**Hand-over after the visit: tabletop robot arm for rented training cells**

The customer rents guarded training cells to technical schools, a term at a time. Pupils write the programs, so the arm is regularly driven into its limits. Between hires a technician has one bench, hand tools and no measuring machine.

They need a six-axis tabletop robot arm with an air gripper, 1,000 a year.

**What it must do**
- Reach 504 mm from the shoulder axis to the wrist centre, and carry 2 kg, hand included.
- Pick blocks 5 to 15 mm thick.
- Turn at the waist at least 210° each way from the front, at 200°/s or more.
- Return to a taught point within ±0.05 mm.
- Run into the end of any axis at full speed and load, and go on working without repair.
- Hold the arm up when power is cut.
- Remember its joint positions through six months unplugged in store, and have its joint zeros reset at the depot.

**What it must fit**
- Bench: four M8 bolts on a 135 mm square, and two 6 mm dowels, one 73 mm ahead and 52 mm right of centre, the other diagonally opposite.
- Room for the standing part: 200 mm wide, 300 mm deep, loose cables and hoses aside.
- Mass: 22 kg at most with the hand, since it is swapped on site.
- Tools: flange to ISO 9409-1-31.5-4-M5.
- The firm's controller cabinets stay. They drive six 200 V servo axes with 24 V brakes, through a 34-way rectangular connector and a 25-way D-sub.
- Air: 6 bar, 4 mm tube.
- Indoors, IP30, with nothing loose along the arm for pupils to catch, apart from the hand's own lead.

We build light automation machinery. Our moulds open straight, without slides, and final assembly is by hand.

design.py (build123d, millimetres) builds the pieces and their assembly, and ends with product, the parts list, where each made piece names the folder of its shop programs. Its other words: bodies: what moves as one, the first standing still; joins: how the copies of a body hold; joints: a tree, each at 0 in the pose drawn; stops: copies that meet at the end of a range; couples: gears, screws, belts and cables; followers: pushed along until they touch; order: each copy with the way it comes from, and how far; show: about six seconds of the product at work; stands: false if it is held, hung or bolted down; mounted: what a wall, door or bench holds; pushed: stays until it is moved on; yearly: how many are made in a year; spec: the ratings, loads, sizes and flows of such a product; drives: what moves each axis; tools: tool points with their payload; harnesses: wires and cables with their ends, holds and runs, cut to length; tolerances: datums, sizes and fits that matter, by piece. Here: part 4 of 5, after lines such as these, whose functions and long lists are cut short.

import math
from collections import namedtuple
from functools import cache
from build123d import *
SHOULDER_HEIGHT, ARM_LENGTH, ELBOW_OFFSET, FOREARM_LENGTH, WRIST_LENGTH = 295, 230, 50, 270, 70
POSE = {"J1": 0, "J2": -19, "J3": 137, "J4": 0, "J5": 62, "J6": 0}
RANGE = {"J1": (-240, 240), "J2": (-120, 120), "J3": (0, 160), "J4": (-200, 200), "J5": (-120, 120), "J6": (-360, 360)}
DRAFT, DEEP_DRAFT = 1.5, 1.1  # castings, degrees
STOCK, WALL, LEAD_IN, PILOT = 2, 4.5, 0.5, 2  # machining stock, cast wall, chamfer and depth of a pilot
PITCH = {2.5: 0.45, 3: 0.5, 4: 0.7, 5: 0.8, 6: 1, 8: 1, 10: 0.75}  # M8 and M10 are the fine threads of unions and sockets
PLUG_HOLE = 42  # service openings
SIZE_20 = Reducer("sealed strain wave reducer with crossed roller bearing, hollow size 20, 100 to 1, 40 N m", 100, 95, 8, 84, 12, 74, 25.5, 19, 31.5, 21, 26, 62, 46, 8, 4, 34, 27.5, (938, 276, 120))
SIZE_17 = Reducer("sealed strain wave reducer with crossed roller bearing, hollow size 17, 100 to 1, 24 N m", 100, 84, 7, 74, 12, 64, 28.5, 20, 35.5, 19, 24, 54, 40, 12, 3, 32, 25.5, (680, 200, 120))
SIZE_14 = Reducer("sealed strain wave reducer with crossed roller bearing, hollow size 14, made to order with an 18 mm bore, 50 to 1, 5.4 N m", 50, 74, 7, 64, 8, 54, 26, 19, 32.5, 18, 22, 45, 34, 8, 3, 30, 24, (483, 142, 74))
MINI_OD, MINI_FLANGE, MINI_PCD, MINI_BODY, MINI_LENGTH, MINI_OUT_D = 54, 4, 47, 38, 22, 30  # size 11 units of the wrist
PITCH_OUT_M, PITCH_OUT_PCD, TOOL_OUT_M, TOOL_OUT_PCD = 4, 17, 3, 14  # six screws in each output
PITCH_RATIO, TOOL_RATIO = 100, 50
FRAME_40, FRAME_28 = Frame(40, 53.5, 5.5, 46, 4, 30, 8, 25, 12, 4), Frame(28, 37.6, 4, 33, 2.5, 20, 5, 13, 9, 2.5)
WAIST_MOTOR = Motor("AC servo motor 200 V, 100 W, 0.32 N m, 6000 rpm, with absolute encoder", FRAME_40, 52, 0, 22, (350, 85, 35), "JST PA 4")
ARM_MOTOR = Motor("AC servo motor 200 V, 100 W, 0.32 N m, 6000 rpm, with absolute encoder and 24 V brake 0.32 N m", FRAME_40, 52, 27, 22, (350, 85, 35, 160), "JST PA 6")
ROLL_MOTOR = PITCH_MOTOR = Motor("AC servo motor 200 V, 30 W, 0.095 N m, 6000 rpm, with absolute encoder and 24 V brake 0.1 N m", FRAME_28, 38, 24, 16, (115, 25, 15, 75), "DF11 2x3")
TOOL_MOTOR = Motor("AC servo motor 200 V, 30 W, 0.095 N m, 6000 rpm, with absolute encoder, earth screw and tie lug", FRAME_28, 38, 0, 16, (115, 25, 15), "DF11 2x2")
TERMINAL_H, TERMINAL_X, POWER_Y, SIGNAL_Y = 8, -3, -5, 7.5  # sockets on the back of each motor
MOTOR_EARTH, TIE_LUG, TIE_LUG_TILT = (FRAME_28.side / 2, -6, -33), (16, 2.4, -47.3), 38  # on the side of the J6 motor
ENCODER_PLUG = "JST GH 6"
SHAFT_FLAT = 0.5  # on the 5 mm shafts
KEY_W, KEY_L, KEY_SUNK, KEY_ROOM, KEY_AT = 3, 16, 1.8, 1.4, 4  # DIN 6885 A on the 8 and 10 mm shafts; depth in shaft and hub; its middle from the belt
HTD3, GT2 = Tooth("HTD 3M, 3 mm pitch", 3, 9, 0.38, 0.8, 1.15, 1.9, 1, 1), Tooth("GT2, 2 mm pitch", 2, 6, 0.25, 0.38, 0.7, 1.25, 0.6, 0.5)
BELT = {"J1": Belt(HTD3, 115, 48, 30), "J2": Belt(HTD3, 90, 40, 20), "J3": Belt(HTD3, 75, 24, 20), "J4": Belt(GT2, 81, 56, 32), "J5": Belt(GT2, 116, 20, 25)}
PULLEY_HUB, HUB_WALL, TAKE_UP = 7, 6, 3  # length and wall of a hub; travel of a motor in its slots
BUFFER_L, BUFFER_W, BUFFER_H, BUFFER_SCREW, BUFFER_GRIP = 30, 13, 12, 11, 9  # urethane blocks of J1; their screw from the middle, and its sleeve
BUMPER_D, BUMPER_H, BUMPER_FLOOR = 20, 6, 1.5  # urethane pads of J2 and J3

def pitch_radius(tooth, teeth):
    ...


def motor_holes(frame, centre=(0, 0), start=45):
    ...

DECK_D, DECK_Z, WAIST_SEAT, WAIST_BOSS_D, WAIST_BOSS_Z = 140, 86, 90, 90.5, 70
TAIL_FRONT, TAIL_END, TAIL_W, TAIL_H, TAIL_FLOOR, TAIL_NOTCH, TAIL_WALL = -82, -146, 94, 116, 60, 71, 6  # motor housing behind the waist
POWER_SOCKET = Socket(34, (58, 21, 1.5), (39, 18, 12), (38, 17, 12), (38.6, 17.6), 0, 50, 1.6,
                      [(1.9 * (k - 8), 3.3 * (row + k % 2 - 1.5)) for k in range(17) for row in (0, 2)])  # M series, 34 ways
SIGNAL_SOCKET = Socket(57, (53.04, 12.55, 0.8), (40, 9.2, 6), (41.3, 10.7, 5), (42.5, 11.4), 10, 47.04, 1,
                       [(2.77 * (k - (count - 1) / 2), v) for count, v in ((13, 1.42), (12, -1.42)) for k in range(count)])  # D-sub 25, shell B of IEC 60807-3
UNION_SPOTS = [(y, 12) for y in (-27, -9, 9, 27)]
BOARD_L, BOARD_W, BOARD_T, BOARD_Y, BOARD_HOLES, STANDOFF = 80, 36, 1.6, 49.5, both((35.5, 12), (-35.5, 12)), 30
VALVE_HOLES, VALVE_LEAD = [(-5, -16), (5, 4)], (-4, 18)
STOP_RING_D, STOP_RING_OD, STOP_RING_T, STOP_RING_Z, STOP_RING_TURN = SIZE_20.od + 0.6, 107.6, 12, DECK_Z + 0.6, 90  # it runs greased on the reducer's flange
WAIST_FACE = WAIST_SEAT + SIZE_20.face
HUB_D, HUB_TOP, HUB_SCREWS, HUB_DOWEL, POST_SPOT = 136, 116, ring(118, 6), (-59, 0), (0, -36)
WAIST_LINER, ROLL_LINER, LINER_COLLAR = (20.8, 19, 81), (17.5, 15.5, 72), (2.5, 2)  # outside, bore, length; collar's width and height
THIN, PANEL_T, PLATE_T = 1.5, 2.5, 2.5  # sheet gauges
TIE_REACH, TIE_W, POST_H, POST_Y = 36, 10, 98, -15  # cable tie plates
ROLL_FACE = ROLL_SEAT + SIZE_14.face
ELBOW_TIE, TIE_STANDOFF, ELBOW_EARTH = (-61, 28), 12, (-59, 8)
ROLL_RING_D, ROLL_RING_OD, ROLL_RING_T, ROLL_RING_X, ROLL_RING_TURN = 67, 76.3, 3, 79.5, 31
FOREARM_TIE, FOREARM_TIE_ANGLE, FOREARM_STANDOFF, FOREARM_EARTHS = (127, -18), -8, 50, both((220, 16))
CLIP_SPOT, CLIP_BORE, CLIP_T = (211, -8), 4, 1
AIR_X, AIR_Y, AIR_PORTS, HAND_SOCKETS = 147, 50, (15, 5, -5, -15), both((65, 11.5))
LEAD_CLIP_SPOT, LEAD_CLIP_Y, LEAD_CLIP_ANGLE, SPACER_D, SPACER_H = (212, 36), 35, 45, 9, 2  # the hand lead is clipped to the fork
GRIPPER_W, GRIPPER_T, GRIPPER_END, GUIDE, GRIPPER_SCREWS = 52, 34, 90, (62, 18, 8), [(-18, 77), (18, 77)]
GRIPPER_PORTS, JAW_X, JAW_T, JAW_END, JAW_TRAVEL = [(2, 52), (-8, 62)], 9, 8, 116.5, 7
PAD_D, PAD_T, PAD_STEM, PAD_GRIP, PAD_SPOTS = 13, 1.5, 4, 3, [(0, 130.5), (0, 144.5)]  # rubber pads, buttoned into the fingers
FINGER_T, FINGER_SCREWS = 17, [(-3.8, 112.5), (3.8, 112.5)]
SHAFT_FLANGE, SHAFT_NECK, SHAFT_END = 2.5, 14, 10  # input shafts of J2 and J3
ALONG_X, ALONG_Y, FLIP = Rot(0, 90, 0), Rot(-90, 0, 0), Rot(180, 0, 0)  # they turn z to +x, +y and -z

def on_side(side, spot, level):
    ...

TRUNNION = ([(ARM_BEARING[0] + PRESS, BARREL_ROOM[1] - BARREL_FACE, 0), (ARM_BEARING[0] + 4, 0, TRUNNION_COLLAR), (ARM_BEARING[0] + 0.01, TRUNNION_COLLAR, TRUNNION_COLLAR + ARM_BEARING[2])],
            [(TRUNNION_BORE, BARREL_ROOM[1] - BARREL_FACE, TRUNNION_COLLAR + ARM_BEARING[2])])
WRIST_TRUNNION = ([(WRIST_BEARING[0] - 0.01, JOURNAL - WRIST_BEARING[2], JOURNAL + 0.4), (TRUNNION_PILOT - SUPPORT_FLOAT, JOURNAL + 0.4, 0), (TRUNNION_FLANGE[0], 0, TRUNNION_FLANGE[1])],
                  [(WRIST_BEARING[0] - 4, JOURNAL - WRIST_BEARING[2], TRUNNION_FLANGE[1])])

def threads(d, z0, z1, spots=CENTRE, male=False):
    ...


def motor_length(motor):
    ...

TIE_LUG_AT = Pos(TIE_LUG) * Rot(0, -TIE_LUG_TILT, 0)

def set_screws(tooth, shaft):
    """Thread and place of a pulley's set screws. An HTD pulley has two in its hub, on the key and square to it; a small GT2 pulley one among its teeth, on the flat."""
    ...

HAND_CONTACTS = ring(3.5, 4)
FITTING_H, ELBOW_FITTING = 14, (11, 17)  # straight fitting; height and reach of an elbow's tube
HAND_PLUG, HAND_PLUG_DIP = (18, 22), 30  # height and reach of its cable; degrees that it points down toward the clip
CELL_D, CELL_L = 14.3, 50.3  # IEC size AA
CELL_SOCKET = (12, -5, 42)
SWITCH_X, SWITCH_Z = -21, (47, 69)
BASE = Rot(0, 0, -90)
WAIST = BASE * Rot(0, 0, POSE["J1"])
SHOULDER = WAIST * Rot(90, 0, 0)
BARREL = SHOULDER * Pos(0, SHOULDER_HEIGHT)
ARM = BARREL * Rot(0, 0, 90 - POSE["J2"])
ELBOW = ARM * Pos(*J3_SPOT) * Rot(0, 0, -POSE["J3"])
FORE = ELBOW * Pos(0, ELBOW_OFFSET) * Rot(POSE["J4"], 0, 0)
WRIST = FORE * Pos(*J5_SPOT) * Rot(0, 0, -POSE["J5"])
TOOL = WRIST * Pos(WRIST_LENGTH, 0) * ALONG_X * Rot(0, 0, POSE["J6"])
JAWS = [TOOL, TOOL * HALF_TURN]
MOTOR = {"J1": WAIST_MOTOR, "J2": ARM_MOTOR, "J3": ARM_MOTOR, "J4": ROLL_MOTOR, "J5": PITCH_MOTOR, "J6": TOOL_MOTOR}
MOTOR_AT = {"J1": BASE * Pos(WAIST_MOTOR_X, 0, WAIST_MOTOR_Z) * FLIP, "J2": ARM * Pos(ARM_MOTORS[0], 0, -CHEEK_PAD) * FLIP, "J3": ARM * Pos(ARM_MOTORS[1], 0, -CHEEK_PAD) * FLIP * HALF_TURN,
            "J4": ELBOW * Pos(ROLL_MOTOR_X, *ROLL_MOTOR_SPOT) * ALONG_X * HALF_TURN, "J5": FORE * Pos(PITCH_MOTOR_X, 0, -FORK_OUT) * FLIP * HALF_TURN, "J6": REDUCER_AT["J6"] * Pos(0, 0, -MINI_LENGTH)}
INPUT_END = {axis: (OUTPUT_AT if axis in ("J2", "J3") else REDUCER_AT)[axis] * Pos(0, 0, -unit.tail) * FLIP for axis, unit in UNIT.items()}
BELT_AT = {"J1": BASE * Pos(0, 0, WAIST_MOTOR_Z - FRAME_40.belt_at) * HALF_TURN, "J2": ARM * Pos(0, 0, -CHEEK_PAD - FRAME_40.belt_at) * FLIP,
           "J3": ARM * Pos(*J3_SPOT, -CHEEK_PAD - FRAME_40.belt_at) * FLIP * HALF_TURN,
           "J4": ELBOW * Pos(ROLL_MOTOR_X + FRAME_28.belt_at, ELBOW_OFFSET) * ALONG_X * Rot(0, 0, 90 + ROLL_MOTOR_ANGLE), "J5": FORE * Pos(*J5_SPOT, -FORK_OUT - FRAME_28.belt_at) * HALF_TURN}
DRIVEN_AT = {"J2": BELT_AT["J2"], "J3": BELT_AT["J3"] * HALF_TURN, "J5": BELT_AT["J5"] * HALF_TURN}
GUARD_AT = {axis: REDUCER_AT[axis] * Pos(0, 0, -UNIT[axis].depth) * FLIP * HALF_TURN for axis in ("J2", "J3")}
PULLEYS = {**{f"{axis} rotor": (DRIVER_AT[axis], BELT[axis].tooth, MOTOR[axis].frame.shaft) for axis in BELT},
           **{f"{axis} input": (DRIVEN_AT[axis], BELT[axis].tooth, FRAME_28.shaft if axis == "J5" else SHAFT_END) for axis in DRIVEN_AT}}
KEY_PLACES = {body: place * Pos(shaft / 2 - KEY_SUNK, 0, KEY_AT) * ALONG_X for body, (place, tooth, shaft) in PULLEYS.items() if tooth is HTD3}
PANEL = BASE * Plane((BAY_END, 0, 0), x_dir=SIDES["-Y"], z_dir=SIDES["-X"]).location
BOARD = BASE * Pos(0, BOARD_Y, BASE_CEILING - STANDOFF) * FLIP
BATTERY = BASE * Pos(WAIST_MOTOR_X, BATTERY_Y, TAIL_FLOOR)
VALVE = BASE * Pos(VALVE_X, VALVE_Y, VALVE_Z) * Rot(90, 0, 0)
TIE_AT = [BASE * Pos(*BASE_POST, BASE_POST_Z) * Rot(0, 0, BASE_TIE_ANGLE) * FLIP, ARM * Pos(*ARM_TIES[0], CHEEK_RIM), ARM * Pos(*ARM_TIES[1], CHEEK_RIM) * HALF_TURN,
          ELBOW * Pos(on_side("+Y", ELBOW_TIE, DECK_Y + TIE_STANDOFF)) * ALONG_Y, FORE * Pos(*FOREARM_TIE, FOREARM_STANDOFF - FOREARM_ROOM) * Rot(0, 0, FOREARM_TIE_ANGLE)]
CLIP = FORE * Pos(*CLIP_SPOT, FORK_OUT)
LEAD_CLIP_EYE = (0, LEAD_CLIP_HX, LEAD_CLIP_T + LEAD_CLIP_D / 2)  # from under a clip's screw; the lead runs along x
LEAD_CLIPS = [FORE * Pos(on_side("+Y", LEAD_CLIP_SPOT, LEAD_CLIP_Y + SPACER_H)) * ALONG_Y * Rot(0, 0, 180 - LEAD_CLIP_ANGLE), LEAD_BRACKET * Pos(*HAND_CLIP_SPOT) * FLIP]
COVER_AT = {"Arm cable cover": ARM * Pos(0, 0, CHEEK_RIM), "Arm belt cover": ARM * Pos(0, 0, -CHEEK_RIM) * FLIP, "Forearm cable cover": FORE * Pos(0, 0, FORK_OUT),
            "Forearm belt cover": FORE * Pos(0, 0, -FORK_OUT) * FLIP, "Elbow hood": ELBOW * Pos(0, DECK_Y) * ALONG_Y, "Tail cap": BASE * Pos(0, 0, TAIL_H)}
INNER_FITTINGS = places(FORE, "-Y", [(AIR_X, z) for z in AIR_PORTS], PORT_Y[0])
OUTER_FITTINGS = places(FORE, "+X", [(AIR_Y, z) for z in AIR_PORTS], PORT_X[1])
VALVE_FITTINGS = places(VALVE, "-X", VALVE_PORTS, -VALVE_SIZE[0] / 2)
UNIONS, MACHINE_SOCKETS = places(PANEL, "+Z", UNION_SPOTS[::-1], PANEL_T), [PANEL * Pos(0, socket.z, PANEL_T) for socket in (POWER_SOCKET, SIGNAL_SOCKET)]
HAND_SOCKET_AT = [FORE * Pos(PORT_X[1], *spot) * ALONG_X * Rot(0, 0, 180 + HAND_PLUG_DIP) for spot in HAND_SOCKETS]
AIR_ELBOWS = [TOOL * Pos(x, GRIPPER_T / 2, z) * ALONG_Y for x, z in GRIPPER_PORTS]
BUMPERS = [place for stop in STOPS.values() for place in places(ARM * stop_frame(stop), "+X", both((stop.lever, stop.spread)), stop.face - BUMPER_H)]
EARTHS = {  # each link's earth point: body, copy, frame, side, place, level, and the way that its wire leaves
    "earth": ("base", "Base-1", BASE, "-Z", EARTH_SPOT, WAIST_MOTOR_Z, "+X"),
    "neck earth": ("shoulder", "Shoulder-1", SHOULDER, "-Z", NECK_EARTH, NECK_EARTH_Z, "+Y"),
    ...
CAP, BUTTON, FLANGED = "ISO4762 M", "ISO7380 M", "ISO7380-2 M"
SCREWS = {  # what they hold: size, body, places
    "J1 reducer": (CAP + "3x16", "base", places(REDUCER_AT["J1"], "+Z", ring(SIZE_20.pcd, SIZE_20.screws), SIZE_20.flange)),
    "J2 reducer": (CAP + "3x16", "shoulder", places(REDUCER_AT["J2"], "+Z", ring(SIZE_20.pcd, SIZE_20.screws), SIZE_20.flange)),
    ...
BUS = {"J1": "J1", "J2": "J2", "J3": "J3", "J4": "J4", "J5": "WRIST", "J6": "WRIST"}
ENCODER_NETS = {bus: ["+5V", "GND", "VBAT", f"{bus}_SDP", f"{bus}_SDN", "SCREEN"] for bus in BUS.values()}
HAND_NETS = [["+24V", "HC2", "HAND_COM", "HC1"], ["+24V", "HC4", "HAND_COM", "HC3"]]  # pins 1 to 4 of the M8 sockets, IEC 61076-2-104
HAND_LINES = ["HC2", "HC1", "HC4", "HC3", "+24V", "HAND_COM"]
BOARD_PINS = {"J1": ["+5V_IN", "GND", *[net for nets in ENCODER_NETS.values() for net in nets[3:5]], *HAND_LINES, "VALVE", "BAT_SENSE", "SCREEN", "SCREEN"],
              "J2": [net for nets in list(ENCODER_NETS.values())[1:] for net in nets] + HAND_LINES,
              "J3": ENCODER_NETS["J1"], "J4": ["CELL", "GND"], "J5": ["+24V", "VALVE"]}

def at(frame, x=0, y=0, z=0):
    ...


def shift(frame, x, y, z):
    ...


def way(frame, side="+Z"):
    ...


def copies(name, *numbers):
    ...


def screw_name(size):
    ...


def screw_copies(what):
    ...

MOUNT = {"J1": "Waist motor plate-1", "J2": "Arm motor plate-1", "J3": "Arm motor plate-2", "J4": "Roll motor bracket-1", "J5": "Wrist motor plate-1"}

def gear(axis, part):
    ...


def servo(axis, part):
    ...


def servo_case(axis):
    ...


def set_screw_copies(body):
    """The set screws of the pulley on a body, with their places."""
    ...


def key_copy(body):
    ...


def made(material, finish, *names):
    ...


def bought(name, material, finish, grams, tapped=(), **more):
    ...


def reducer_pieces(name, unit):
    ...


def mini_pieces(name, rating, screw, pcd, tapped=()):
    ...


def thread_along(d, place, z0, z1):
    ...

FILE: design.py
def motor_pieces(name, motor):
    looks = (("stator", "steel", "black paint"), ("rotor", "steel", "bright steel"), ("encoder", "PBT", "#8c1c18 plastic"), ("brake", "steel", "grey steel"))
    earth = [thread_along(3, Pos(MOTOR_EARTH) * ALONG_X, 0, -6.5)] * (motor is TOOL_MOTOR)
    return {f"{name} {part}": bought(motor.name, material, finish, grams, earth * (part == "stator")) for (part, material, finish), grams in zip(looks, motor.grams)}


def pulley_piece(tooth, teeth, bore, grams, bolted=False):
    outside = bore / 2 + HUB_WALL if tooth is HTD3 else pitch_radius(tooth, teeth) - 1
    tapped = [] if bolted else [thread_along(d, place, SHAFT_FLAT - d, outside - math.hypot(place.position.X, place.position.Y)) for d, place in set_screws(tooth, bore)]
    fixing = ", six bolt holes" if bolted else f", keyway {KEY_W}" * (tooth is HTD3)
    return bought(f"timing pulley {tooth.name}, {teeth} teeth, {tooth.width} mm belt, bore {bore}{fixing}", "aluminium 6061", "aluminium", grams, tapped)


PAINT, PLASTIC = "#bcc0be paint", "#bcc0be plastic"
PIECES = {
    **made("aluminium A356", PAINT, "Base", "Shoulder", "Upper arm", "Arm cheek", "Elbow", "Forearm", "Wrist"),
    **made("ABS", PLASTIC, "Arm cable cover", "Arm belt cover", "Forearm cover", "Elbow hood", "Tail cap", "Input guard"),
    **made("steel DC01", "zinc steel", "Bottom plate", "Connector plate", "Waist motor plate", "Arm motor plate", "Wrist motor plate", "Tie plate", "Tie post", "Lead bracket"),
    **made("wear steel 450 HB", "blackened steel", "Stop ring", "Roll stop ring"),
    **made("aluminium 6061-T6", "aluminium", "Waist hub", "Roll motor bracket", "Gripper adapter"),
    **made("aluminium 6061-T6", "dark grey PTFE", "Waist liner", "Roll liner"),
    **made("aluminium 6061-T6", PAINT, "Nose ring", "Port block"),
    **made("steel C45", "blackened steel", "Shoulder input shaft", "Elbow input shaft", "Trunnion", "Wrist trunnion"),
    **made("steel C45", "nickel", "Tool flange"),
    **made("acetal (POM)", "white plastic", "Finger"),
    **made("FR4", "green", "Battery board"),
    **reducer_pieces("Reducer 20", SIZE_20), **reducer_pieces("Reducer 17", SIZE_17), **reducer_pieces("Reducer 14", SIZE_14),
    **mini_pieces("Pitch reducer", f"{PITCH_RATIO} to 1, 5 N m, input shaft", PITCH_OUT_M, PITCH_OUT_PCD),
    **mini_pieces("Tool reducer", f"{TOOL_RATIO} to 1, 3.5 N m", TOOL_OUT_M, TOOL_OUT_PCD, threads(FRAME_28.screw, -MINI_LENGTH, 5 - MINI_LENGTH, motor_holes(FRAME_28))),
    **motor_pieces("Waist motor", WAIST_MOTOR), **motor_pieces("Arm motor", ARM_MOTOR), **motor_pieces("Roll motor", ROLL_MOTOR), **motor_pieces("Pitch motor", PITCH_MOTOR),
    **motor_pieces("Tool motor", TOOL_MOTOR),
    "J1 pulley": pulley_piece(HTD3, BELT["J1"].driven, SIZE_20.bore, 55, True), "J2 pulley": pulley_piece(HTD3, BELT["J2"].driven, SHAFT_END, 35),
    "J3 pulley": pulley_piece(HTD3, BELT["J3"].driven, SHAFT_END, 13), "J4 pulley": pulley_piece(GT2, BELT["J4"].driven, SIZE_14.bore, 14, True),
    "J5 pulley": pulley_piece(GT2, BELT["J5"].driven, FRAME_28.shaft, 2.5), "Waist motor pulley": pulley_piece(HTD3, BELT["J1"].driver, FRAME_40.shaft, 20),
    "Arm motor pulley": pulley_piece(HTD3, BELT["J2"].driver, FRAME_40.shaft, 9), "Roll motor pulley": pulley_piece(GT2, BELT["J4"].driver, FRAME_28.shaft, 6),
    "Pitch motor pulley": pulley_piece(GT2, BELT["J5"].driver, FRAME_28.shaft, 3.5),
    **{f"{axis} belt": bought(f"timing belt {belt.tooth.name}, {belt.tooth.width} wide, endless, {belt.teeth * belt.tooth.pitch} long, {belt.teeth} teeth", "rubber", "black rubber",
                              round(belt.teeth * belt.tooth.pitch ** 2 * belt.tooth.width / 1400, 1)) for axis, belt in BELT.items()},
    "Arm bearing inner ring": bought("thin section ball bearing 6808, 40 x 52 x 7, sealed, 3.4 kN", "bearing steel", "ground steel", 14),
    "Arm bearing outer ring": bought("thin section ball bearing 6808, 40 x 52 x 7, sealed, 3.4 kN", "bearing steel", "ground steel", 18),
    "Wrist bearing inner ring": {"bought": "BEARING 6805"}, "Wrist bearing outer ring": {"bought": "BEARING 6805"},
    "Stop buffer": bought(f"urethane buffer block {BUFFER_L} x {BUFFER_W} x {BUFFER_H}, 95 Shore A, counterbored for M3, with a moulded-in sleeve", "polyurethane rubber", "#c8862a plastic", 5.5),
    "Bumper": bought(f"round urethane bumper {BUMPER_D} x {BUMPER_H}, 90 Shore A, counterbored for M3, with a moulded-in washer", "polyurethane rubber", "light grey rubber", 2.3),
    "Finger pad": bought(f"push-in rubber pad {PAD_D} x {PAD_T}, for a {PAD_STEM} mm hole, 60 Shore A", "NBR rubber", "light grey rubber", 0.3),
    "Key": bought(f"parallel key DIN6885 A {KEY_W} x {KEY_W} x {KEY_L}", "steel C45", "bright steel", 1.1),
    **{name: {"bought": "ISO2338 4x12"} for name in ("Arm dowel", "Hub dowel")}, "Flange pin": {"bought": "ISO2338 5x12"},
    "Roll stop pin": bought("hardened dowel pin 4 m6 x 12, steel, ISO 8734", "hardened steel", "ground steel", 1.2),
    "Wrist stop pin": bought("hardened dowel pin 4 m6 x 16, steel, ISO 8734", "hardened steel", "ground steel", 1.6),
    "Board standoff": bought(f"male-female hexagon standoff M3 x {STANDOFF}", "brass", "nickel", 8, threads(3, 0, -5.5, male=True) + threads(3, STANDOFF, STANDOFF - 8)),
    **{f"{name} standoff": bought(f"male-female hexagon standoff M4 x {length}", "brass", "nickel", grams, threads(4, 0, -5.5, male=True) + threads(4, length, length - 8))
       for name, length, grams in (("Tie", TIE_STANDOFF, 4), ("Forearm", FOREARM_STANDOFF, 17))},
    **{f"{name} cable bush": bought(f"clip-on cable bush for the end of a {liner[0]} mm tube", "PA6", "white plastic", 0.5) for name, liner in (("Waist", WAIST_LINER), ("Roll", ROLL_LINER))},
    **{f"{name} cable bush": bought(f"push-in flanged cable bush for a {trunnion[1][0][0]} mm hole", "PA6", "white plastic", grams) for name, trunnion, grams in (("Arm", TRUNNION, 5), ("Wrist", WRIST_TRUNNION, 2))},
    "Lead clip": bought("nylon P-clip 8 mm, 10 wide, M4, black", "PA6", "black plastic", 0.75),
    "Clip spacer": bought(f"spacer for M4, {SPACER_D} x {SPACER_H}", "aluminium", "aluminium", 0.3),
    "Cable clip": bought(f"P-clip for a {CLIP_BORE} mm cable, M3", "PA6", "white plastic", 0.3),
    "Battery holder": bought("upright clip for one AA cell, with a JST PH socket and leads", "PP", "black plastic", 6),
    "Backup cell": bought("lithium thionyl chloride primary cell ER6, 3.6 V, 2 Ah, with welded leads", "steel", "#5a3d8a plastic", 17),
    "Power socket": bought("rectangular panel connector, M series, 34 ways, size 16 pins in separate cavities, earth pins leading, 250 V, 13 A", "PBT", "black plastic", 35),
    "Signal socket": bought("D-sub 25 panel connector, pins, solder cups, 60 V, 3 A", "steel", "nickel", 10),
    "Jack post": bought("male-female hexagon jack post M3 x 5", "brass", "nickel", 1, threads(3, 0, -5.5, male=True) + threads(3, 5, 1)),
    "Earth washer": {"bought": "ISO7089 M4"},
    "Bulkhead union": bought("push-in bulkhead union M8 x 1, 4 mm tube, 10 bar", "brass", "nickel", 7, threads(8, 0, -10, male=True)),
    "Union nut": bought("panel nut M8 x 1", "brass", "nickel", 1, threads(8, 0, 3)),
    "Solenoid valve": bought("pneumatic solenoid valve 5/2, M5, 24 V DC, 1 W", "PBT", "black plastic", 60,
                             [thread_along(5, VALVE.inverse() * place, 0, -6) for place in VALVE_FITTINGS]),
    "Air fitting": bought("miniature push-in fitting M5, 4 mm tube, inner hexagon, 10 bar", "brass", "black plastic", 3, threads(5, 0, -4, male=True)),
    "Air elbow": bought("miniature push-in elbow M5, 4 mm tube, swivelling, 10 bar", "brass", "black plastic", 5, threads(5, 0, -4, male=True)),
    "Hand socket": bought("circular panel socket M8 A, 4 pins, front mounting, with potted leads, 30 V, 1.5 A", "brass", "black plastic", 7, threads(10, 0, -8, male=True) + threads(8, 6, 0)),
    "Hand plug": bought("angled plug M8 A, 4 pins", "TPU", "black plastic", 8, threads(8, 6, 0.5, male=True)),
    **{name: bought(f"push-in hole plug {PLUG_HOLE} mm", "LDPE", PLASTIC, 3) for name in ("Throat plug", "Neck plug")},
    "Gripper body": bought("pneumatic parallel gripper, one double-acting cylinder a jaw, bore 16, 6 bar, 14 mm stroke", "aluminium", "aluminium", 300,
                           [{"male": False, "d": 5, "pitch": PITCH[5], "from": [x, GRIPPER_T / 2, z], "to": [x, GRIPPER_T / 2 - 6, z]} for x, z in GRIPPER_PORTS]),
    "Gripper jaw": bought("pneumatic parallel gripper, one double-acting cylinder a jaw, bore 16, 6 bar, 14 mm stroke", "stainless steel", "bright steel", 24,
                          [{"male": False, "d": 3, "pitch": PITCH[3], "from": [JAW_X + JAW_T, y, z], "to": [JAW_X, y, z]} for y, z in FINGER_SCREWS]),
    "Grip sensor": bought("clip-in magnetic cylinder sensor, 24 V, PNP, with lead", "PBT", "black plastic", 3),
    "Set screw": {"bought": "ISO4026 M3x3"}, "Hub set screw": {"bought": "ISO4026 M4x4"},
    **{screw_name(size): {"bought": size} for size, _, _ in SCREWS.values() if FLANGED not in size},
    "Flanged screw M3x8": bought("flanged button head screw M3x8 with locking patch, to ISO 7380-2", "steel", "zinc steel", 0.7, threads(3, 0, -8, male=True))}

BODIES = {
    "base": ["Base-1"],
    "shoulder": ["Shoulder-1", "Waist hub-1", "Waist liner-1", *copies("Waist cable bush", 1, 2), "Hub dowel-1", "Tie post-1", "Neck plug-1", gear("J1", "output"), gear("J2", "housing"), "Input guard-1", "Trunnion-1", "Arm cable bush-1", "Arm bearing inner ring-1"],
    "upper arm": ["Upper arm-1", "Arm cheek-1", "Arm cable cover-1", "Arm belt cover-1", gear("J2", "output"), gear("J3", "output"), *servo_case("J2"), *servo_case("J3"), "J2 belt-1", "J3 belt-1",
                  *copies("Tie plate", 2, 3), *copies("Bumper", *range(1, 9)), *[copy for name in ("Arm motor plate", "Arm dowel", "Arm bearing outer ring") for copy in copies(name, 1, 2)]],
    "elbow": ["Elbow-1", "Elbow hood-1", gear("J3", "housing"), gear("J4", "housing"), "Input guard-2", "Trunnion-2", "Arm cable bush-2", "Arm bearing inner ring-2", *servo_case("J4"), MOUNT["J4"], "J4 belt-1", "Tie standoff-1", "Tie plate-4"],
    "forearm": ["Forearm-1", *copies("Forearm cover", 1, 2), gear("J4", "output"), gear("J5", "housing"), "Roll liner-1", *copies("Roll cable bush", 1, 2), *servo_case("J5"), MOUNT["J5"], "J5 belt-1", "Wrist trunnion-1", "Wrist bearing inner ring-1",
                "Roll stop pin-1", "Wrist stop pin-1", "Wrist cable bush-1", "Throat plug-1", "Forearm standoff-1", "Tie plate-5", "Cable clip-1", "Port block-1", *copies("Air fitting", *range(1, 9)), *copies("Hand socket", 1, 2), "Hand plug-1",
                "Lead clip-1", "Clip spacer-1"],
    "wrist": ["Wrist-1", gear("J5", "output"), gear("J6", "housing"), *servo_case("J6"), "Wrist bearing outer ring-1", "Nose ring-1"],
    "flange": ["Tool flange-1", gear("J6", "output"), "Flange pin-1", "Gripper adapter-1", "Gripper body-1", "Grip sensor-1", *copies("Air elbow", 1, 2), "Lead bracket-1", "Lead clip-2"],
    **{f"jaw {k}": [f"Gripper jaw-{k}", f"Finger-{k}", *copies("Finger pad", 2 * k - 1, 2 * k)] for k in (1, 2)},
    "stop ring": ["Stop ring-1"], "roll stop ring": ["Roll stop ring-1"],
    **{f"{axis} input": [gear(axis, "wave generator"), f"{axis} pulley-1"] for axis in BELT},
    **{f"{axis} rotor": [servo(axis, "rotor"), servo(axis, "pulley")] for axis in BELT},
    "J6 rotor": [servo("J6", "rotor"), gear("J6", "wave generator")]}
BODIES["J2 input"].append("Shoulder input shaft-1")
BODIES["J3 input"].append("Elbow input shaft-1")
for carrier in PULLEYS:
    BODIES[carrier] += set_screw_copies(carrier)
for carrier in KEY_PLACES:
    BODIES[carrier].append(key_copy(carrier))
for held, (_, carrier, _) in SCREWS.items():
    BODIES[carrier] += screw_copies(held)

LINKS = ["base", "shoulder", "upper arm", "elbow", "forearm", "wrist", "flange"]
AXES = {"J1": (at(BASE, z=WAIST_FACE), way(BASE)), "J2": (at(ARM), way(ARM, "-Z")), "J3": (at(ELBOW), way(ELBOW, "-Z")),
        "J4": (at(FORE, ROLL_FACE), way(FORE, "+X")), "J5": (at(WRIST), way(WRIST, "-Z")), "J6": (at(TOOL), way(TOOL))}
# Turns of each input for one turn of its joint, seen from the link that carries the motor: at J2 and J3 that link is the reducer's output.
INPUT_RATIO = {"J1": -SIZE_20.ratio, "J2": -SIZE_20.ratio - 1, "J3": SIZE_17.ratio + 1, "J4": -SIZE_14.ratio, "J5": -PITCH_RATIO}
RATING = {"J1": (17, 50, 225), "J2": (40, 82, 150), "J3": (24, 54, 275), "J4": (5, 15, 412), "J5": (4.5, 11, 450), "J6": (3, 8, 720)}  # N m rated and peak, degrees a second


def hinge(name, on, moves, point, axis, **more):
    return {"name": name, "type": "hinge", "on": on, "moves": moves, "at": point, "axis": axis, **more}


JOINTS = [
    # Each range is that of its axis alone. The controller bars the corners where links would meet: J2 under -110 while J3 is under 80
    # and the elbow is over the tail, and J3 over 148 while J4 is beyond 90 either way
    *[hinge(axis, on, moves, *AXES[axis], range=[end - POSE[axis] for end in RANGE[axis]]) for axis, on, moves in zip(AXES, LINKS, LINKS[1:])],
    *[{"name": f"jaw {k}", "type": "slide", "on": "flange", "moves": f"jaw {k}", "at": at(jaw, JAW_X, 0, GRIPPER_END + 4), "axis": way(jaw, "-X"), "range": [0, JAW_TRAVEL]} for k, jaw in enumerate(JAWS, 1)],
    *[hinge(f"{axis} input", SCREWS[f"{axis} motor"][1], f"{axis} input", at(BELT_AT[axis]), AXES[axis][1]) for axis in BELT],
    *[hinge(f"{axis} rotor", SCREWS[f"{axis} motor"][1], f"{axis} rotor", at(MOTOR_AT[axis]), AXES[axis][1]) for axis in MOTOR],
    hinge("stop ring", "base", "stop ring", at(BASE, z=DECK_Z), way(BASE), range=[-STOP_RING_TURN, STOP_RING_TURN]),
    hinge("roll stop ring", "elbow", "roll stop ring", at(ELBOW, ROLL_RING_X, ELBOW_OFFSET), AXES["J4"][1], range=[-ROLL_RING_TURN, ROLL_RING_TURN])]
COUPLES = [
    *[{"follows": f"{axis} input", "drive": axis, "ratio": ratio, "between": [gear(axis, "wave generator"), gear(axis, "housing" if axis == "J3" else "output")], "unit": True} for axis, ratio in INPUT_RATIO.items()],
    *[{"follows": f"{axis} rotor", "drive": f"{axis} input", "between": [servo(axis, "pulley"), f"{axis} pulley-1"], "belt": f"{axis} belt-1"} for axis in BELT],
    {"follows": "J6 rotor", "drive": "J6", "ratio": -TOOL_RATIO, "between": [gear("J6", "wave generator"), gear("J6", "output")], "unit": True}]


# ---------------------------------------------------------------- order of assembly
def put(names, frame=None, side="+Z", travel=40):
    return {"put": [names] if isinstance(names, str) else names, **({"from": way(frame, side), "travel": travel} if frame else {})}


def drive_in(what, travel=30):
    return put(screw_copies(what), SCREWS[what][2][0], travel=travel)


def group(name, *steps):
    return {"group": name, "steps": list(steps)}


def whole_reducer(axis):
    return [gear(axis, part) for part in ("housing", "output", "wave generator")]


def pulley_on(pulley, body, place):
    key = [put(key_copy(body), KEY_PLACES[body], travel=6)] if body in KEY_PLACES else []
    return [*key, put(pulley, place), *[put(screw, spot, travel=8) for screw, spot in set_screw_copies(body).items()]]


def motor_group(axis):
    """A motor on its plate, with its pulley."""
    return group(f"{axis} motor", put(MOUNT[axis]), put(servo_case(axis) + [servo(axis, "rotor")], MOTOR_AT[axis], "-Z"), drive_in(f"{axis} motor", 110),
                 *pulley_on(servo(axis, "pulley"), f"{axis} rotor", MOTOR_AT[axis]))


def reducer_group(axis, shaft=None, guard=None):
    """A reducer with the pulley or shaft on its input."""
    steps = [put(whole_reducer(axis)), put(shaft or f"{axis} pulley-1", INPUT_END[axis], travel=100), drive_in(f"{axis} input")]
    return group(f"{axis} reducer", *steps, *([put(guard, GUARD_AT[axis]), drive_in(f"{axis} guard")] if guard else []))


def belt_on(axis):
    pulley = pulley_on(f"{axis} pulley-1", f"{axis} input", MOTOR_AT[axis]) if axis in DRIVEN_AT else []
    return [*pulley, {"put": [f"{axis} belt-1"], "in_place": "threaded"}]  # an endless belt, slipped over the pulleys while its motor is loose


def trunnion_on(k):
    return [put(f"Trunnion-{k}", ARM), put([f"Arm bearing inner ring-{k}", f"Arm bearing outer ring-{k}"], ARM), put(f"Arm cable bush-{k}", ARM)]


def tie_on(k):
    return [put(f"Tie plate-{k}", TIE_AT[k - 1]), drive_in(f"tie {k}")]


def cover_on(name, copy=None):
    return [put(copy or f"{name}-1", COVER_AT[name]), drive_in(name, 45)]


ORDER = [
    put("Base-1"), put(copies("Stop buffer", 1, 2), BASE), drive_in("buffers"),
    reducer_group("J1"), put("@J1 reducer", BASE, travel=90), drive_in("J1 reducer"), put("Stop ring-1", BASE),
    motor_group("J1"), put("@J1 motor", BASE, "-Z", 140), *belt_on("J1"), drive_in("J1 plate", 60),
    group("waist hub", put("Waist hub-1"), put("Hub dowel-1", BASE), put("Waist liner-1", BASE, travel=80), put("Waist cable bush-2", BASE)),
    put("@waist hub", BASE, travel=90), drive_in("J1 output"), put("Waist cable bush-1", BASE, "-Z", 50), put("Tie post-1", BASE), drive_in("tie post"),
    put("Shoulder-1", BASE, travel=150), drive_in("shoulder", 125),
    reducer_group("J2", "Shoulder input shaft-1", "Input guard-1"), put("@J2 reducer", ARM, "-Z", 70), drive_in("J2 reducer"), *trunnion_on(1),
    group("upper arm", put("Upper arm-1"), *[put(copy, place, travel=20) for k, place in enumerate(BUMPERS) for copy in (f"Bumper-{k + 1}", screw_copies("bumpers")[k])]),
    put("@upper arm", ARM, "-Z", 130), drive_in("J2 output"),
    reducer_group("J3", "Elbow input shaft-1", "Input guard-2"), reducer_group("J4"), motor_group("J4"),
    group("elbow", put("Elbow-1"), put("@J3 reducer", ARM, "-Z", 70), drive_in("J3 reducer"), *trunnion_on(2), put("@J4 reducer", ELBOW, "+X", 70), drive_in("J4 reducer"),
          put("@J4 motor", ELBOW, "+Y"), *belt_on("J4"), drive_in("J4 plate"), put("Tie standoff-1", ELBOW, "+Y"), *tie_on(4)),
    put("@elbow", ARM, travel=130), drive_in("J3 output"),
    put(copies("Arm dowel", 1, 2), ARM), put("Arm cheek-1", ARM), drive_in("cheek"),
    *[step for axis in ("J2", "J3") for step in (motor_group(axis), put(f"@{axis} motor", ARM, "-Z", 115), *belt_on(axis), drive_in(f"{axis} plate"))], *tie_on(2), *tie_on(3),
    group("forearm", put("Forearm-1"), put("Roll liner-1", FORE, "+X", 290), put("Roll cable bush-2", FORE, "+X", 220), put("Roll stop pin-1", FORE, "-X")),
    put("Roll stop ring-1", ELBOW, "+X"), put("@forearm", FORE, "+X", 80), drive_in("J4 output", 230), put("Throat plug-1", FORE, "+X", 100),
    {"put": ["Roll cable bush-1"], "path": [shift(FORE, -8, 0, 0), shift(FORE, 0, 60, 0)]},
    group("wrist", put("Wrist-1"), put(["Wrist bearing inner ring-1", "Wrist bearing outer ring-1"], WRIST)), put("@wrist", FORE, "+X", 80),
    put(whole_reducer("J5"), FORE, "-Z"), drive_in("J5 reducer"), drive_in("J5 output", 75), put("Wrist trunnion-1", FORE), drive_in("wrist trunnion"),
    put("Wrist cable bush-1", FORE), put("Wrist stop pin-1", FORE),
    put("Forearm standoff-1", FORE, travel=90), {"put": ["Tie plate-5"], "path": [shift(FORE, 0, 12, 3), shift(FORE, 0, 0, 80)]}, drive_in("tie 5"),
    motor_group("J5"), put("@J5 motor", FORE, "-Z", 95), *belt_on("J5"), drive_in("J5 plate"),
    *tie_on(1), put(copies("Board standoff", 1, 2, 3, 4), BASE, "-Z", 90), put("Battery board-1", BOARD, travel=45), drive_in("board", 45),
    put("Battery holder-1", BASE, travel=75), drive_in("battery", 75), put("Backup cell-1", BASE, travel=70),
    group("connector plate", put("Connector plate-1"), put(["Power socket-1", "Signal socket-1"], PANEL), put(copies("Jack post", 1, 2, 3, 4), PANEL),
          *[step for k in (1, 2, 3, 4) for step in (put(f"Bulkhead union-{k}", PANEL), put(f"Union nut-{k}", PANEL, "-Z"))]),
    put("@connector plate", PANEL), drive_in("connector plate"), *[drive_in(name, 75) for name in list(EARTHS)[:-1]], put("Neck plug-1", SHOULDER, "-Z"),
    put("Earth washer-1", BASE, "-Y"), drive_in("outer earth"),
    group("J6 drive", put(whole_reducer("J6")), put(servo_case("J6") + [servo("J6", "rotor")], MOTOR_AT["J6"], "-Z"), drive_in("J6 motor", 60), drive_in("wrist earth")),
    put("@J6 drive", TOOL, travel=70), put("Nose ring-1", TOOL), drive_in("J6 reducer"), put("Tool flange-1", TOOL), drive_in("J6 output"), put("Cable clip-1", FORE), drive_in("cable clip"), drive_in("wrist bond"),
    group("port block", put("Port block-1"), put(copies("Air fitting", 1, 2, 3, 4), FORE, "-Y"), put(copies("Air fitting", 5, 6, 7, 8), FORE, "+X"), put(copies("Hand socket", 1, 2), FORE, "+X")),
    put("@port block", FORE, "+Y"), drive_in("port block", 45),
    group("valve", put("Solenoid valve-1"), put(copies("Air fitting", 9, 10, 11), VALVE, "-X")), put("@valve", VALVE), drive_in("valve"),
    put("Bottom plate-1", BASE, "-Z"), drive_in("bottom plate"), *cover_on("Tail cap"), *cover_on("Arm cable cover"), *cover_on("Arm belt cover"), *cover_on("Elbow hood"),
    *cover_on("Forearm cable cover", "Forearm cover-1"), *cover_on("Forearm belt cover", "Forearm cover-2"),
    group("adapter", put("Gripper adapter-1"), put("Flange pin-1", TOOL, "-Z")), put("@adapter", TOOL), drive_in("adapter", 95),

    put(["Gripper body-1", *copies("Gripper jaw", 1, 2)], TOOL, "+Y"), put("Lead bracket-1", TOOL, "+Y"), drive_in("gripper", 55),
    put("Grip sensor-1", TOOL, "+Y"), put("Air elbow-1", TOOL, "+Y"), put("Air elbow-2", TOOL, "+Y"), put("Hand plug-1", FORE, "+X"),
    put("Clip spacer-1", FORE, "+Y"), *[step for k, place in enumerate(LEAD_CLIPS, 1) for step in (put(f"Lead clip-{k}", place), drive_in(f"lead clip {k}"))],
    *[step for k, jaw in enumerate(JAWS, 1) for step in (group(f"finger {k}", put(f"Finger-{k}"), put(copies("Finger pad", 2 * k - 1, 2 * k), jaw, "-X")),
                                                          put(f"@finger {k}", jaw, "+X"), drive_in(f"finger {k}"))]]

# ---------------------------------------------------------------- wiring
# The controller stands in its own cabinet, with the six servo amplifiers, the brake outputs and the stop button, whose contactor cuts the amplifiers.
#   rail     source                   volts     amps         reaches                              by
#   U, V, W  one amplifier an axis    200 AC    0.9 (2.7)    motors J1 to J6                      power socket, Arm harness, Wrist lead
#   brakes   one output a brake       24        0.25 each    brakes of J2, J3, J4 and J5          power socket, Arm harness
#   PE       controller's earth bar                          every link and motor frame           power socket, Arm harness, Wrist lead; outer earth screw
#   +5V      controller, fused by F1  5         0.5          six encoders, with their RS-485      signal socket, Battery board, Arm harness, Wrist lead, J1 encoder lead
#   VBAT     Backup cell              3.6       0.0003       the encoders' turn counters          Cell lead, Battery board, as +5V
#   +24V     controller, fused there  24        0.2          hand sockets and Grip sensor, valve  signal socket, Battery board, Arm harness, Socket lead, Hand lead, Valve lead
PHASE_AMPS = {"J1": 0.9, "J2": 0.9, "J3": 0.9, "J4": 0.4, "J5": 0.4, "J6": 0.4}
HOSE = {"kind": "black PU hose 4x2.5", "d": 4}
ENCODER_CORES = [("red", 0.16), ("black", 0.16), ("orange", 0.001), ("blue", 0.02), ("white", 0.02), ("grey", 0)]  # colour and amps
TRUNK_R = (6.6, 6.6, 5.9, 5.9, 5.5)  # half the bundle at each tie plate


def end(on, by, frame, place, side, **more):
    return {"on": on, "by": by, "at": at(frame, *place), "out": way(frame, side), **more}


def motor_plug(axis, signal=False):
    kind, y = (ENCODER_PLUG, SIGNAL_Y) if signal else (MOTOR[axis].plug, POWER_Y)
    return end(servo(axis, "encoder"), kind, MOTOR_AT[axis], (TERMINAL_X, y, TERMINAL_H / 2 - motor_length(MOTOR[axis])), "+X", row=way(MOTOR_AT[axis], "+Y"), keyed=f"labelled {axis}")


PAIRS = {"J6 motor": ("DF11 2x2", (174, -7, 47), "X", "Wrist lead"), "J6 encoder": ("PicoBlade 6", (174, 6, 47), "X", "Wrist lead"),
         "hand 1": ("PicoBlade 4", (121, 14, 29), "Y", "Socket lead 1"), "hand 2": ("PicoBlade 4", (129, 14, 29), "Y", "Socket lead 2")}


def inline_plug(name, trunk):
    """One half of a plug pair under the forearm's cover, where the J6 drive and the port block part from the trunk."""
    kind, place, axis, lead = PAIRS[name]
    return {"body": "forearm", "by": kind, "at": at(FORE, *place), "out": way(FORE, ("-" if trunk else "+") + axis), "row": way(FORE, "+Y" if axis == "X" else "+X"),
            "mates": f"{lead}.{name} pair" if trunk else f"Arm harness.{name}", "keyed": f"labelled {name}"}


def board_plug(ref):
    return {"board": "Battery board-1", "ref": ref}


def contacts(on, by, frame, rear, spots):
    return end(on, by, frame, (0, 0, rear), "-Z", pins={str(k): at(frame, *spot, rear) for k, spot in enumerate(spots, 1)})


def earth_lug(name):
    _, copy, frame, side, spot, level, out = EARTHS[name]
    return end(copy, "ring M4", frame, on_side(side, spot, level), out, row=way(frame, side))


def breakout(frame, place, toward):
    return {"at": at(frame, *place), "along": shift(frame, *Vector(toward).normalized())}


def taped(x, side, z, d):
    """A lead that is stuck to a side wall of the base's tail, clear of the belt."""
    wall = TAIL_W / 2 - TAIL_WALL - (z + STOCK) * math.tan(math.radians(DRAFT))
    return {"by": "tape", "on": "Base-1", "at": at(BASE, x, side * (wall - d / 2), z), "along": way(BASE, "+X")}


def led(frame, *points):
    return [at(frame, *point) for point in points]


def encoder_cable(axis, source, target, first=1):
    """The data cores are a twisted pair. The sixth core is the screen's drain wire, which the board takes to the base."""
    return {"kind": "6x0.08 screened twisted-pair robot cable", "d": 2.6, "from": source, "to": target,
            "cores": [[net, str(first + k), str(k + 1), colour, amps] for k, (net, (colour, amps)) in enumerate(zip(ENCODER_NETS[BUS[axis]], ENCODER_CORES))]}


def flex(gauge, colour="green-yellow"):
    return f"AWG{gauge} PTFE flex {colour}"


GAUGE = {axis: 24 if motor.frame is FRAME_40 else 26 for axis, motor in MOTOR.items()}
PHASE_WIRES = [(f"{axis}_{net}", f"{axis} motor.{pin}", flex(GAUGE[axis], colour), PHASE_AMPS[axis]) for axis in MOTOR for pin, net, colour in ((1, "U", "red"), (2, "V", "white"), (3, "W", "black"))]
BRAKE_WIRES = [(f"{axis}_{net}", f"{axis} motor.{pin}", flex(26, colour), 0.25) for axis in MOTOR if MOTOR[axis].brake for pin, net, colour in ((5, "BRAKE", "yellow"), (6, "BRAKE_0V", "blue"))]
# Each link has an unbroken earth wire of its own, 0.06 ohm at most; a motor's frame is earthed from the lug of its link.
EARTH_WIRES = [("PE", "J1 motor.4", flex(GAUGE["J1"]), 0), *[("PE", f"{name}.1", flex(20), 0) for name in list(EARTHS)[:-1]]]
MOTOR_EARTHS = {"J2": "arm earth", "J3": "arm earth", "J4": "elbow earth", "J5": "forearm earth", "J6": "forearm earth"}
# Along the power socket: the phases, the earths, two empty ways, the brakes. So 9.5 mm lie between 200 V and 24 V.
POWER_PINS = [*enumerate(PHASE_WIRES + EARTH_WIRES, 1), *enumerate(BRAKE_WIRES, len(POWER_SOCKET.contacts) - len(BRAKE_WIRES) + 1)]
HAND_WIRE = {net: flex(28, colour) for net, colour in zip(HAND_LINES, ("white", "black", "grey", "violet", "brown", "blue"))}
HAND_SOURCE = {net: f"board.{BOARD_PINS['J2'].index(net) + 1}" for net in HAND_LINES}
HAND_SPLICE = {"+24V": "hand supply.1", "HAND_COM": "hand supply.2"}  # shared by both sockets
ON_THE_BENCH = {"after": screw_copies("J6 motor")[0]}  # the J6 drive gets its lead before it goes into the wrist
HARNESSES = [
    # Between its ties it lies loose and greased, so that each wire and hose twists by itself; it fills under half of each PTFE-coated liner.
    {"name": "Arm harness", "after": "@connector plate",
     "ends": {"power": contacts("Power socket-1", "solder", MACHINE_SOCKETS[0], -POWER_SOCKET.back[2], POWER_SOCKET.contacts), "board": board_plug("J2"),
              **{name: earth_lug(name) for name in list(EARTHS)[:-1]},
              **{f"{axis} motor": motor_plug(axis) for axis in BELT}, **{f"{axis} encoder": motor_plug(axis, True) for axis in list(BELT)[1:]},
              "wrist bus": {"by": "splice", "body": "forearm", **breakout(FORE, (130, -7, 37), (0, 1, 0.6))},
              "hand supply": {"by": "splice", "body": "forearm", **breakout(FORE, (132, -23, 24), (-1, 0, 0))},
              **{f"union {k}": end(f"Bulkhead union-{k}", "fitting", place, (0, 0, -10), "-Z") for k, place in enumerate(UNIONS, 1)},
              **{f"port {k}": end(f"Air fitting-{k}", "fitting", place, (0, 0, FITTING_H), "+Z") for k, place in enumerate(INNER_FITTINGS, 1)},
              **{name: inline_plug(name, True) for name in PAIRS}},
     "holds": {**{f"tie {k}": {"tie": f"Tie plate-{k}", "at": at(place, TIE_REACH, 0, THIN + r), "along": way(place, "+X")} for k, (place, r) in enumerate(zip(TIE_AT, TRUNK_R), 1)},
               "post": {"tie": "Tie post-1", "at": at(WAIST, 0, POST_Y + TRUNK_R[0], HUB_TOP + POST_H), "along": way(WAIST)},
               "tail": breakout(BASE, (-130, 0, 21), (1, 0, -0.45))},
     "runs": [["power", 32, "tail"], ["tail", 84, *led(BASE, (-100, 0, 14), (-78, -7, 14)), "tie 1"],
              ["tail", 190, *led(BASE, (-112, -14, 17), (-104, -32, 25), (-109, -33, 46), (-109, -27, 80), (-101, -28, 110), (-96, -16, 122), (-100, 2, 122)), "J1 motor"],
              ["tail", 130, *led(BASE, (-108, 10, 18), (-90, 26, 23), (-64, 35, 28), (-55, 33, 42)), "earth"],
              ["board", 150, *led(BASE, (3, 39, 20), (-25, 39, 12), (-55, 32, 10), (-73, 14, 11), (-71, -8, 14)), "tie 1"],
              *[[f"union {k}", length, *led(BASE, (-125, -y * 0.8, z - 2), (-95, -y * 0.35, z - 2), (-74, -8, 14)), "tie 1"] for k, ((y, z), length) in enumerate(zip(UNION_SPOTS[::-1], (114, 112, 113, 119)), 1)],
              # a loop round the floor of the base and a coil under the skirt share the twist of J1 with the upright stretch
              ["tie 1", 650, *led(BASE, (-35, -48, 13), (-5, -62, 12), (33, -58, 12), (59, -32, 12), (64, 0, 12), (53, 28, 12), (27, 28, 12), (7, 9, 16), (-1, -1, 33), (0, 0, 80), (0, 0, 122),
                                  (14, 0, 141), (38, 8, 143), (46, 32, 140), (22, 52, 136), (-10, 48, 134), (-24, 24, 138), (-14, 2, 160)), "post"],
              ["post", 214, *led(BARREL, (0, -50, 13), (0, -22, 23), (0, -6, 36)), *led(ARM, (12, 0, 58), (46, 0, 67)), "tie 2"],
              ["post", 55, *led(SHOULDER, (8, 232, 8), (18, 238, 14), (15, 230, 21)), "neck earth"],
              ["tie 2", 69, "tie 3"], ["tie 2", 50, *led(ARM, (97, 14, 62)), "arm earth"],
              ["tie 2", 90, *led(ARM, (108, 9, 63), (121, 14, 53), (108, 8, 46)), "J2 motor"], ["tie 2", 150, *led(ARM, (110, 6, 62), (130, -3, 53), (116, -12, 45)), "J2 encoder"],
              ["tie 2", 75, *led(ARM, (116, -9, 56)), "J3 motor"], ["tie 2", 75, *led(ARM, (116, 9, 56)), "J3 encoder"],
              ["tie 3", 202, *led(ARM, (186, 0, 68), (216, 0, 64)), *led(ELBOW, (0, 0, 44), (0, 16, 27), (4, 50, 28), (-8, 73, 28)), "tie 4"],
              # a loop under the hood and another beside the J5 motor share the twist of J4 with the stretch between them
              ["tie 4", 420, *led(ELBOW, (-46, 78, 30), (-66, 77, 17), (-60, 70, 0), (-36, 58, -2)),
               *led(FORE, (0, 0, 0), (20, 0, 0), (98, 0, 0), (125, -2, -9), (152, -17, -24), (180, -25, -27), (202, -23, -3), (184, -26, 20)), "tie 5"],
              ["tie 4", 74, *led(ELBOW, (-42, 81, 20), (-52, 82, 2)), "J4 motor"], ["tie 4", 76, *led(ELBOW, (-44, 78, 21), (-54, 76, -2)), "J4 encoder"],
              ["tie 4", 66, *led(ELBOW, (-44, 73, 21), (-40, 64, 17), (-33, 59, 12)), "elbow earth"],
              *[["tie 5", length, *led(FORE, (136, -17, 21), (124, -2, 16 + z / 3), (134, 12, 8 + z * 0.8)), f"port {k}"] for k, (z, length) in enumerate(zip(AIR_PORTS, (92, 94, 97, 102)), 1)],
              ["tie 5", 47, *led(FORE, (140, -20, 26)), "wrist bus"], ["tie 5", 33, "hand supply"],
              ["tie 5", 120, *led(FORE, (145, -14, 24), (148, 8, 30), (170, 19, 38), (192, 17, 43)), "forearm earth"],
              *[["tie 5", length, *led(FORE, (129, -18, 24), (x, -5, 29)), f"hand {k}"] for k, (x, length) in enumerate(((121, 68), (125, 67)), 1)],
              ["tie 5", 70, *led(FORE, (145, -18, 23), (146, -7, 31)), "J5 motor"], ["tie 5", 75, *led(FORE, (143, -19, 26), (146, -11, 44)), "J6 motor"],
              ["wrist bus", 65, *led(FORE, (145, 10, 35)), "J5 encoder"], ["wrist bus", 54, *led(FORE, (145, 9, 45)), "J6 encoder"]],
     "wires": [*[[net, f"power.{pin}", to, wire, amps] for pin, (net, to, wire, amps) in POWER_PINS],
               *[["PE", f"{lug}.1", f"{axis} motor.4", flex(GAUGE[axis])] for axis, lug in MOTOR_EARTHS.items()],
               *[[net, HAND_SOURCE[net], tap, HAND_WIRE[net], 0.1] for net, tap in HAND_SPLICE.items()],
               *[[net, (HAND_SOURCE | HAND_SPLICE)[net], f"hand {k}.{pin}", HAND_WIRE[net], 0.05] for k, nets in enumerate(HAND_NETS, 1) for pin, net in enumerate(nets, 1)]],
     "cables": [*[encoder_cable(axis, "board", target, 6 * k + 1) for k, (axis, target) in enumerate((("J2", "J2 encoder"), ("J3", "J3 encoder"), ("J4", "J4 encoder"), ("J5", "wrist bus")))],
                *[encoder_cable(axis, "wrist bus", f"{axis} encoder") for axis in ("J5", "J6")], *[{**HOSE, "from": f"union {k}", "to": f"port {k}"} for k in (1, 2, 3, 4)]]},
    # A jacketed cable is too stiff for J5, so the screen ends at the plug pair: from there the wires run loose, the data lines as a twisted pair.
    {"name": "Wrist lead", "after": "@J6 drive",
     "ends": {**{name: {**motor_plug("J6", name == "J6 encoder"), **ON_THE_BENCH} for name in ("J6 motor", "J6 encoder")},
              "wrist earth": end(servo("J6", "stator"), "ring M3", MOTOR_AT["J6"], MOTOR_EARTH, "-Z", row=way(MOTOR_AT["J6"], "+X"), **ON_THE_BENCH), "wrist bond": earth_lug("wrist bond"),
              **{f"{name} pair": inline_plug(name, False) for name in ("J6 motor", "J6 encoder")}},
     "holds": {"fork": {"by": "Cable clip-1", "at": at(CLIP, 0, -CLIP_SPOT[1], CLIP_T + CLIP_BORE / 2), "along": way(FORE, "+X")},
               "wrist": {"tie": servo("J6", "encoder"), **breakout(MOTOR_AT["J6"] * TIE_LUG_AT, (0, 2.6, 0), (1, -0.25, 0)), **ON_THE_BENCH}},
     "runs": [["J6 motor pair", 36, "fork"], ["J6 encoder pair", 37, "fork"], ["wrist bond", 38, *led(FORE, (199, -13, 45), (198, -3, 45)), "fork"],
              # a loop round the J5 axis, under the cover, opens and closes as the wrist swings
              ["fork", 186, *led(FORE, (236, -8, 48), (260, -22, 49), (284, -19, 49), (294, 0, 49), (284, 19, 50), (266, 20, 53), (260, 8, 53), (268, 0, 42)), "wrist"],
              ["wrist", 22, *led(WRIST, (-15, -4.5, 8), (-14.5, 0, 4.5)), "J6 motor"], ["wrist", 16, "J6 encoder"], ["wrist", 33, *led(WRIST, (-19, -2, 8), (-17, 5, 11)), "wrist earth"]],
     "wires": [*[[net, to.replace(".", " pair."), to, wire, amps] for net, to, wire, amps in PHASE_WIRES if "J6" in to],
               ["PE", "J6 motor pair.4", "J6 motor.4", flex(GAUGE["J6"])], ["PE", "wrist bond.1", "wrist earth.1", flex(20)],
               *[[net, f"J6 encoder pair.{pin}", f"J6 encoder.{pin}", flex(28, "twisted pair " * ("_SD" in net) + colour), amps]
                 for pin, (net, (colour, amps)) in enumerate(zip(ENCODER_NETS["WRIST"], ENCODER_CORES), 1)]]},
    # Each socket has a tail of its own, which passes the 8 mm bore and turns freely while the socket is screwed in; its plug goes on after that.
    *[{"name": f"Socket lead {k}", "after": "@port block",
       "ends": {f"hand {k} pair": inline_plug(f"hand {k}", False), "socket": contacts(f"Hand socket-{k}", "lead", place, -8, HAND_CONTACTS)},
       "runs": [[f"hand {k} pair", length, *led(FORE, (129, 32, z + 4), (129, 50, z), (138, y - 1, z)), "socket"]],
       "wires": [[net, f"hand {k} pair.{pin}", f"socket.{pin}", flex(28, colour), 0.05] for pin, (net, colour) in enumerate(zip(nets, ("brown", "white", "blue", "black")), 1)]}
      for k, (place, (y, z), nets, length) in enumerate(zip(HAND_SOCKET_AT, HAND_SOCKETS, HAND_NETS, (80, 100)), 1)],
    {"name": "Signal lead", "after": "@connector plate",
     "ends": {"signal": contacts("Signal socket-1", "solder", MACHINE_SOCKETS[1], -SIGNAL_SOCKET.back[2], SIGNAL_SOCKET.contacts), "board": board_plug("J1")},
     "holds": {"wall": taped(-95, 1, 13, 4.9)},
     "runs": [{"via": ["signal", 112, *led(BASE, (-154, 8, 55), (-150, 24, 47), (-138, 29, 31), (-118, 32, 18)), "wall", 135, *led(BASE, (-62, 38, 15), (-42, 48, 17), (-15, 59, 16), (5, 61, 21)), "board"], "cover": "twisted"}],
     "wires": [[net, f"signal.{k}", f"board.{k}", f"AWG26 PTFE {'red' if net[0] == '+' else 'black' if net in ('GND', 'HAND_COM') else ('white', 'blue')[k % 2]}", 0.5 if k < 3 else 0.2 if net in ("+24V", "HAND_COM") else 0.05]
               for k, net in enumerate(BOARD_PINS["J1"], 1)]},
    {"name": "J1 encoder lead", "after": "@connector plate", "ends": {"board": board_plug("J3"), "J1 encoder": motor_plug("J1", True)}, "cables": [encoder_cable("J1", "board", "J1 encoder")],
     "holds": {"wall": taped(-90, -1, 28, 2.6)},
     "runs": [["board", 135, *led(BASE, (-30, 34, 14), (-50, 22, 22), (-62, 0, 29), (-72, -28, 29)), "wall", 156, *led(BASE, (-108, -36, 34), (-114, -32, 52), (-117, -26, 86), (-116, -30, 112), (-102, -28, 122), (-98, -14, 122)), "J1 encoder"]]},
    {"name": "Cell lead", "after": "@connector plate", "ends": {"cell": end("Battery holder-1", "lead", BATTERY, (0, 3.5, 0), "-Z", row=way(BASE, "+X"), pitch=2), "board": board_plug("J4")},
     "runs": [{"via": ["cell", 150, *led(BASE, (-113, 35, 40), (-90, 37, 27), (-50, 44, 27), (-28, 52, 15), (-16, 59, 16)), "board"], "cover": "twisted"}],
     "wires": [["CELL", "cell.1", "board.1", "AWG26 red", 0.001], ["GND", "cell.2", "board.2", "AWG26 black", 0.001]]},
    {"name": "Cell pigtail", "after": "Backup cell-1", "runs": [["cell", 40, "clip"]], "wires": [["CELL", "cell.1", "clip.1", "AWG26 red", 0.001], ["GND", "cell.2", "clip.2", "AWG26 black", 0.001]],
     "ends": {"cell": end("Backup cell-1", "lead", BATTERY, (0, 0, CELL_L + 3), "+Z", row=way(BASE, "+Y"), pitch=2), "clip": end("Battery holder-1", "JST PH 2", BATTERY, CELL_SOCKET, "+Z", row=way(BASE, "+X"))}},
    {"name": "Valve lead", "after": "@valve", "ends": {"valve": end("Solenoid valve-1", "lead", VALVE, (*VALVE_LEAD, 0), "-Z", row=way(BASE, "+X"), pitch=1.6), "board": board_plug("J5")},
     "holds": {"wall": taped(-95, 1, 20, 1.9)},
     "runs": [{"via": ["valve", 190, *led(BASE, (-109, -34, 96), (-118, -32, 70), (-119, -34, 46), (-134, -26, 41), (-143, 0, 43), (-134, 24, 36), (-116, 35, 24)), "wall", 92, *led(BASE, (-62, 39, 20), (-42, 50, 19), (-28, 59, 22)), "board"], "cover": "twisted"}],
     "wires": [["+24V", "valve.1", "board.1", "AWG26 red", 0.05], ["VALVE", "valve.2", "board.2", "AWG26 black", 0.05]]},
    # The valve's third fitting takes the cell's air line. Unions 3 and 4 are spare, for a second hand.
    *[{"name": f"Valve hose {k}", "cables": [{**HOSE, "from": "valve", "to": "union"}],
       "ends": {"valve": end(f"Air fitting-{8 + k}", "fitting", VALVE_FITTINGS[k - 1], (0, 0, FITTING_H), "+Z"), "union": end(f"Bulkhead union-{k}", "fitting", UNIONS[k - 1], (0, 0, 11), "+Z")},
       "runs": [["valve", length, *led(BASE, *points), "union"]]}
      for k, length, points in ((1, 125, [(-160, -54, 56), (-190, -50, 38), (-202, -37, 20)]), (2, 150, [(-162, -55, 69), (-191, -47, 44), (-201, -25, 17)]))],
    {"name": "Hand lead",
     "ends": {"plug": end("Hand socket-1", "M8 4", HAND_SOCKET_AT[0], (HAND_PLUG[1], 0, HAND_PLUG[0]), "+X", drawn="Hand plug-1"),
              "sensor": end("Grip sensor-1", "lead", TOOL, (SWITCH_X, GRIPPER_T / 2 + 3, SWITCH_Z[0]), "-Z"),
              **{f"port {k}": end(f"Air fitting-{4 + k}", "fitting", OUTER_FITTINGS[k - 1], (0, 0, FITTING_H), "+Z") for k in (1, 2)},
              **{f"jaws {k}": end(f"Air elbow-{k}", "fitting", AIR_ELBOWS[k - 1], (ELBOW_FITTING[1], 0, ELBOW_FITTING[0]), "+X") for k in (1, 2)}},
     "holds": {name: {"by": f"Lead clip-{k}", "at": at(place, *LEAD_CLIP_EYE), "along": way(place, "-X")} for k, (name, place) in enumerate(zip(("arm", "hand"), LEAD_CLIPS), 1)},
     "runs": [["plug", 37, "arm"], ["port 1", 46, "arm"], ["port 2", 55, "arm"],
              # the loop between the clips is long enough to wind once round the hand at either end of J6
              {"via": ["arm", 610, *led(FORE, (220, 28, 78)), *led(WAIST, (170, -92, 425), (213, -72, 390), (249, -10, 386), (243, 50, 378), (226, 82, 345), (215, 72, 310)), "hand"], "cover": "ties"},
              ["hand", 25, "jaws 1"], ["hand", 35, "jaws 2"], ["hand", 95, *led(TOOL, (22, 21, 48), (8, 21, 30), (-14, 21, 28)), "sensor"]],
     "cables": [*[{**HOSE, "from": f"port {k}", "to": f"jaws {k}"} for k in (1, 2)],
                {"kind": "3x0.14 robot cable", "d": 2.8, "from": "plug", "to": "sensor", "cores": [["+24V", "1", "1", "brown", 0.02], ["HAND_COM", "3", "2", "blue", 0.02], ["HC1", "4", "3", "black", 0.01]]}]}]


def located(face, register, *bores, zone=0.025, dowels=()):
    """Bores, and more closely a pair of dowel holes, that are held in place to a seating face and a register, each given by a point."""
    return {"general": "ISO 2768-mK", "datums": [face] + [register] * bool(register),
            "features": [{"at": list(hole), "size": "H7", "position": band} for holes, band in ((bores, zone), (dowels, zone / 2)) for hole in holes]}


product = {
    "name": "Six-axis tabletop robot arm with air gripper",
    "yearly": 1000,
    "pieces": PIECES,
    "bodies": BODIES,
    "joins": [["Waist liner-1", "Waist hub-1", "press"], ["Roll liner-1", "Forearm-1", "press"],
              ["Trunnion-1", "Shoulder-1", "press"], ["Trunnion-2", "Elbow-1", "press"], ["Wrist bearing outer ring-1", "Wrist-1", "press"],
              *[[f"Arm bearing inner ring-{k}", f"Trunnion-{k}", "press"] for k in (1, 2)], *[[f"Arm dowel-{k}", "Upper arm-1", "press"] for k in (1, 2)],
              ["Wrist stop pin-1", "Forearm-1", "press"], ["Throat plug-1", "Forearm-1", "snap"], ["Neck plug-1", "Shoulder-1", "snap"], ["Flange pin-1", "Gripper adapter-1", "press"],
              ["Hub dowel-1", "Waist hub-1", "press"], ["Roll stop pin-1", "Forearm-1", "press"], ["Wrist cable bush-1", "Wrist trunnion-1", "press"],
              *[[f"Arm cable bush-{k}", f"Trunnion-{k}", "press"] for k in (1, 2)],
              *[[f"Finger pad-{k}", f"Finger-{(k + 1) // 2}", "snap"] for k in (1, 2, 3, 4)],
              # Retaining compound holds the J6 wave generator on the shaft's flat, and sets the thin outer rings where their trunnions hold them.
              [gear("J6", "wave generator"), servo("J6", "rotor"), "glue"], *[[f"Arm bearing outer ring-{k}", "Arm cheek-1", "glue"] for k in (1, 2)],
              # Bushes, cell and sensor are held by the spring of their plastic clips.
              *[[f"{name} cable bush-{k}", f"{name} liner-1", "clamp"] for name in ("Waist", "Roll") for k in (1, 2)], ["Backup cell-1", "Battery holder-1", "clamp"], ["Grip sensor-1", "Gripper body-1", "clamp"]],
    "joints": JOINTS,
    "couples": COUPLES,
    "followers": [{"joint": "stop ring", "between": ["Stop ring-1", "Shoulder-1"], "pushed": True},
                  {"joint": "roll stop ring", "between": ["Roll stop ring-1", "Roll stop pin-1"], "pushed": True}],
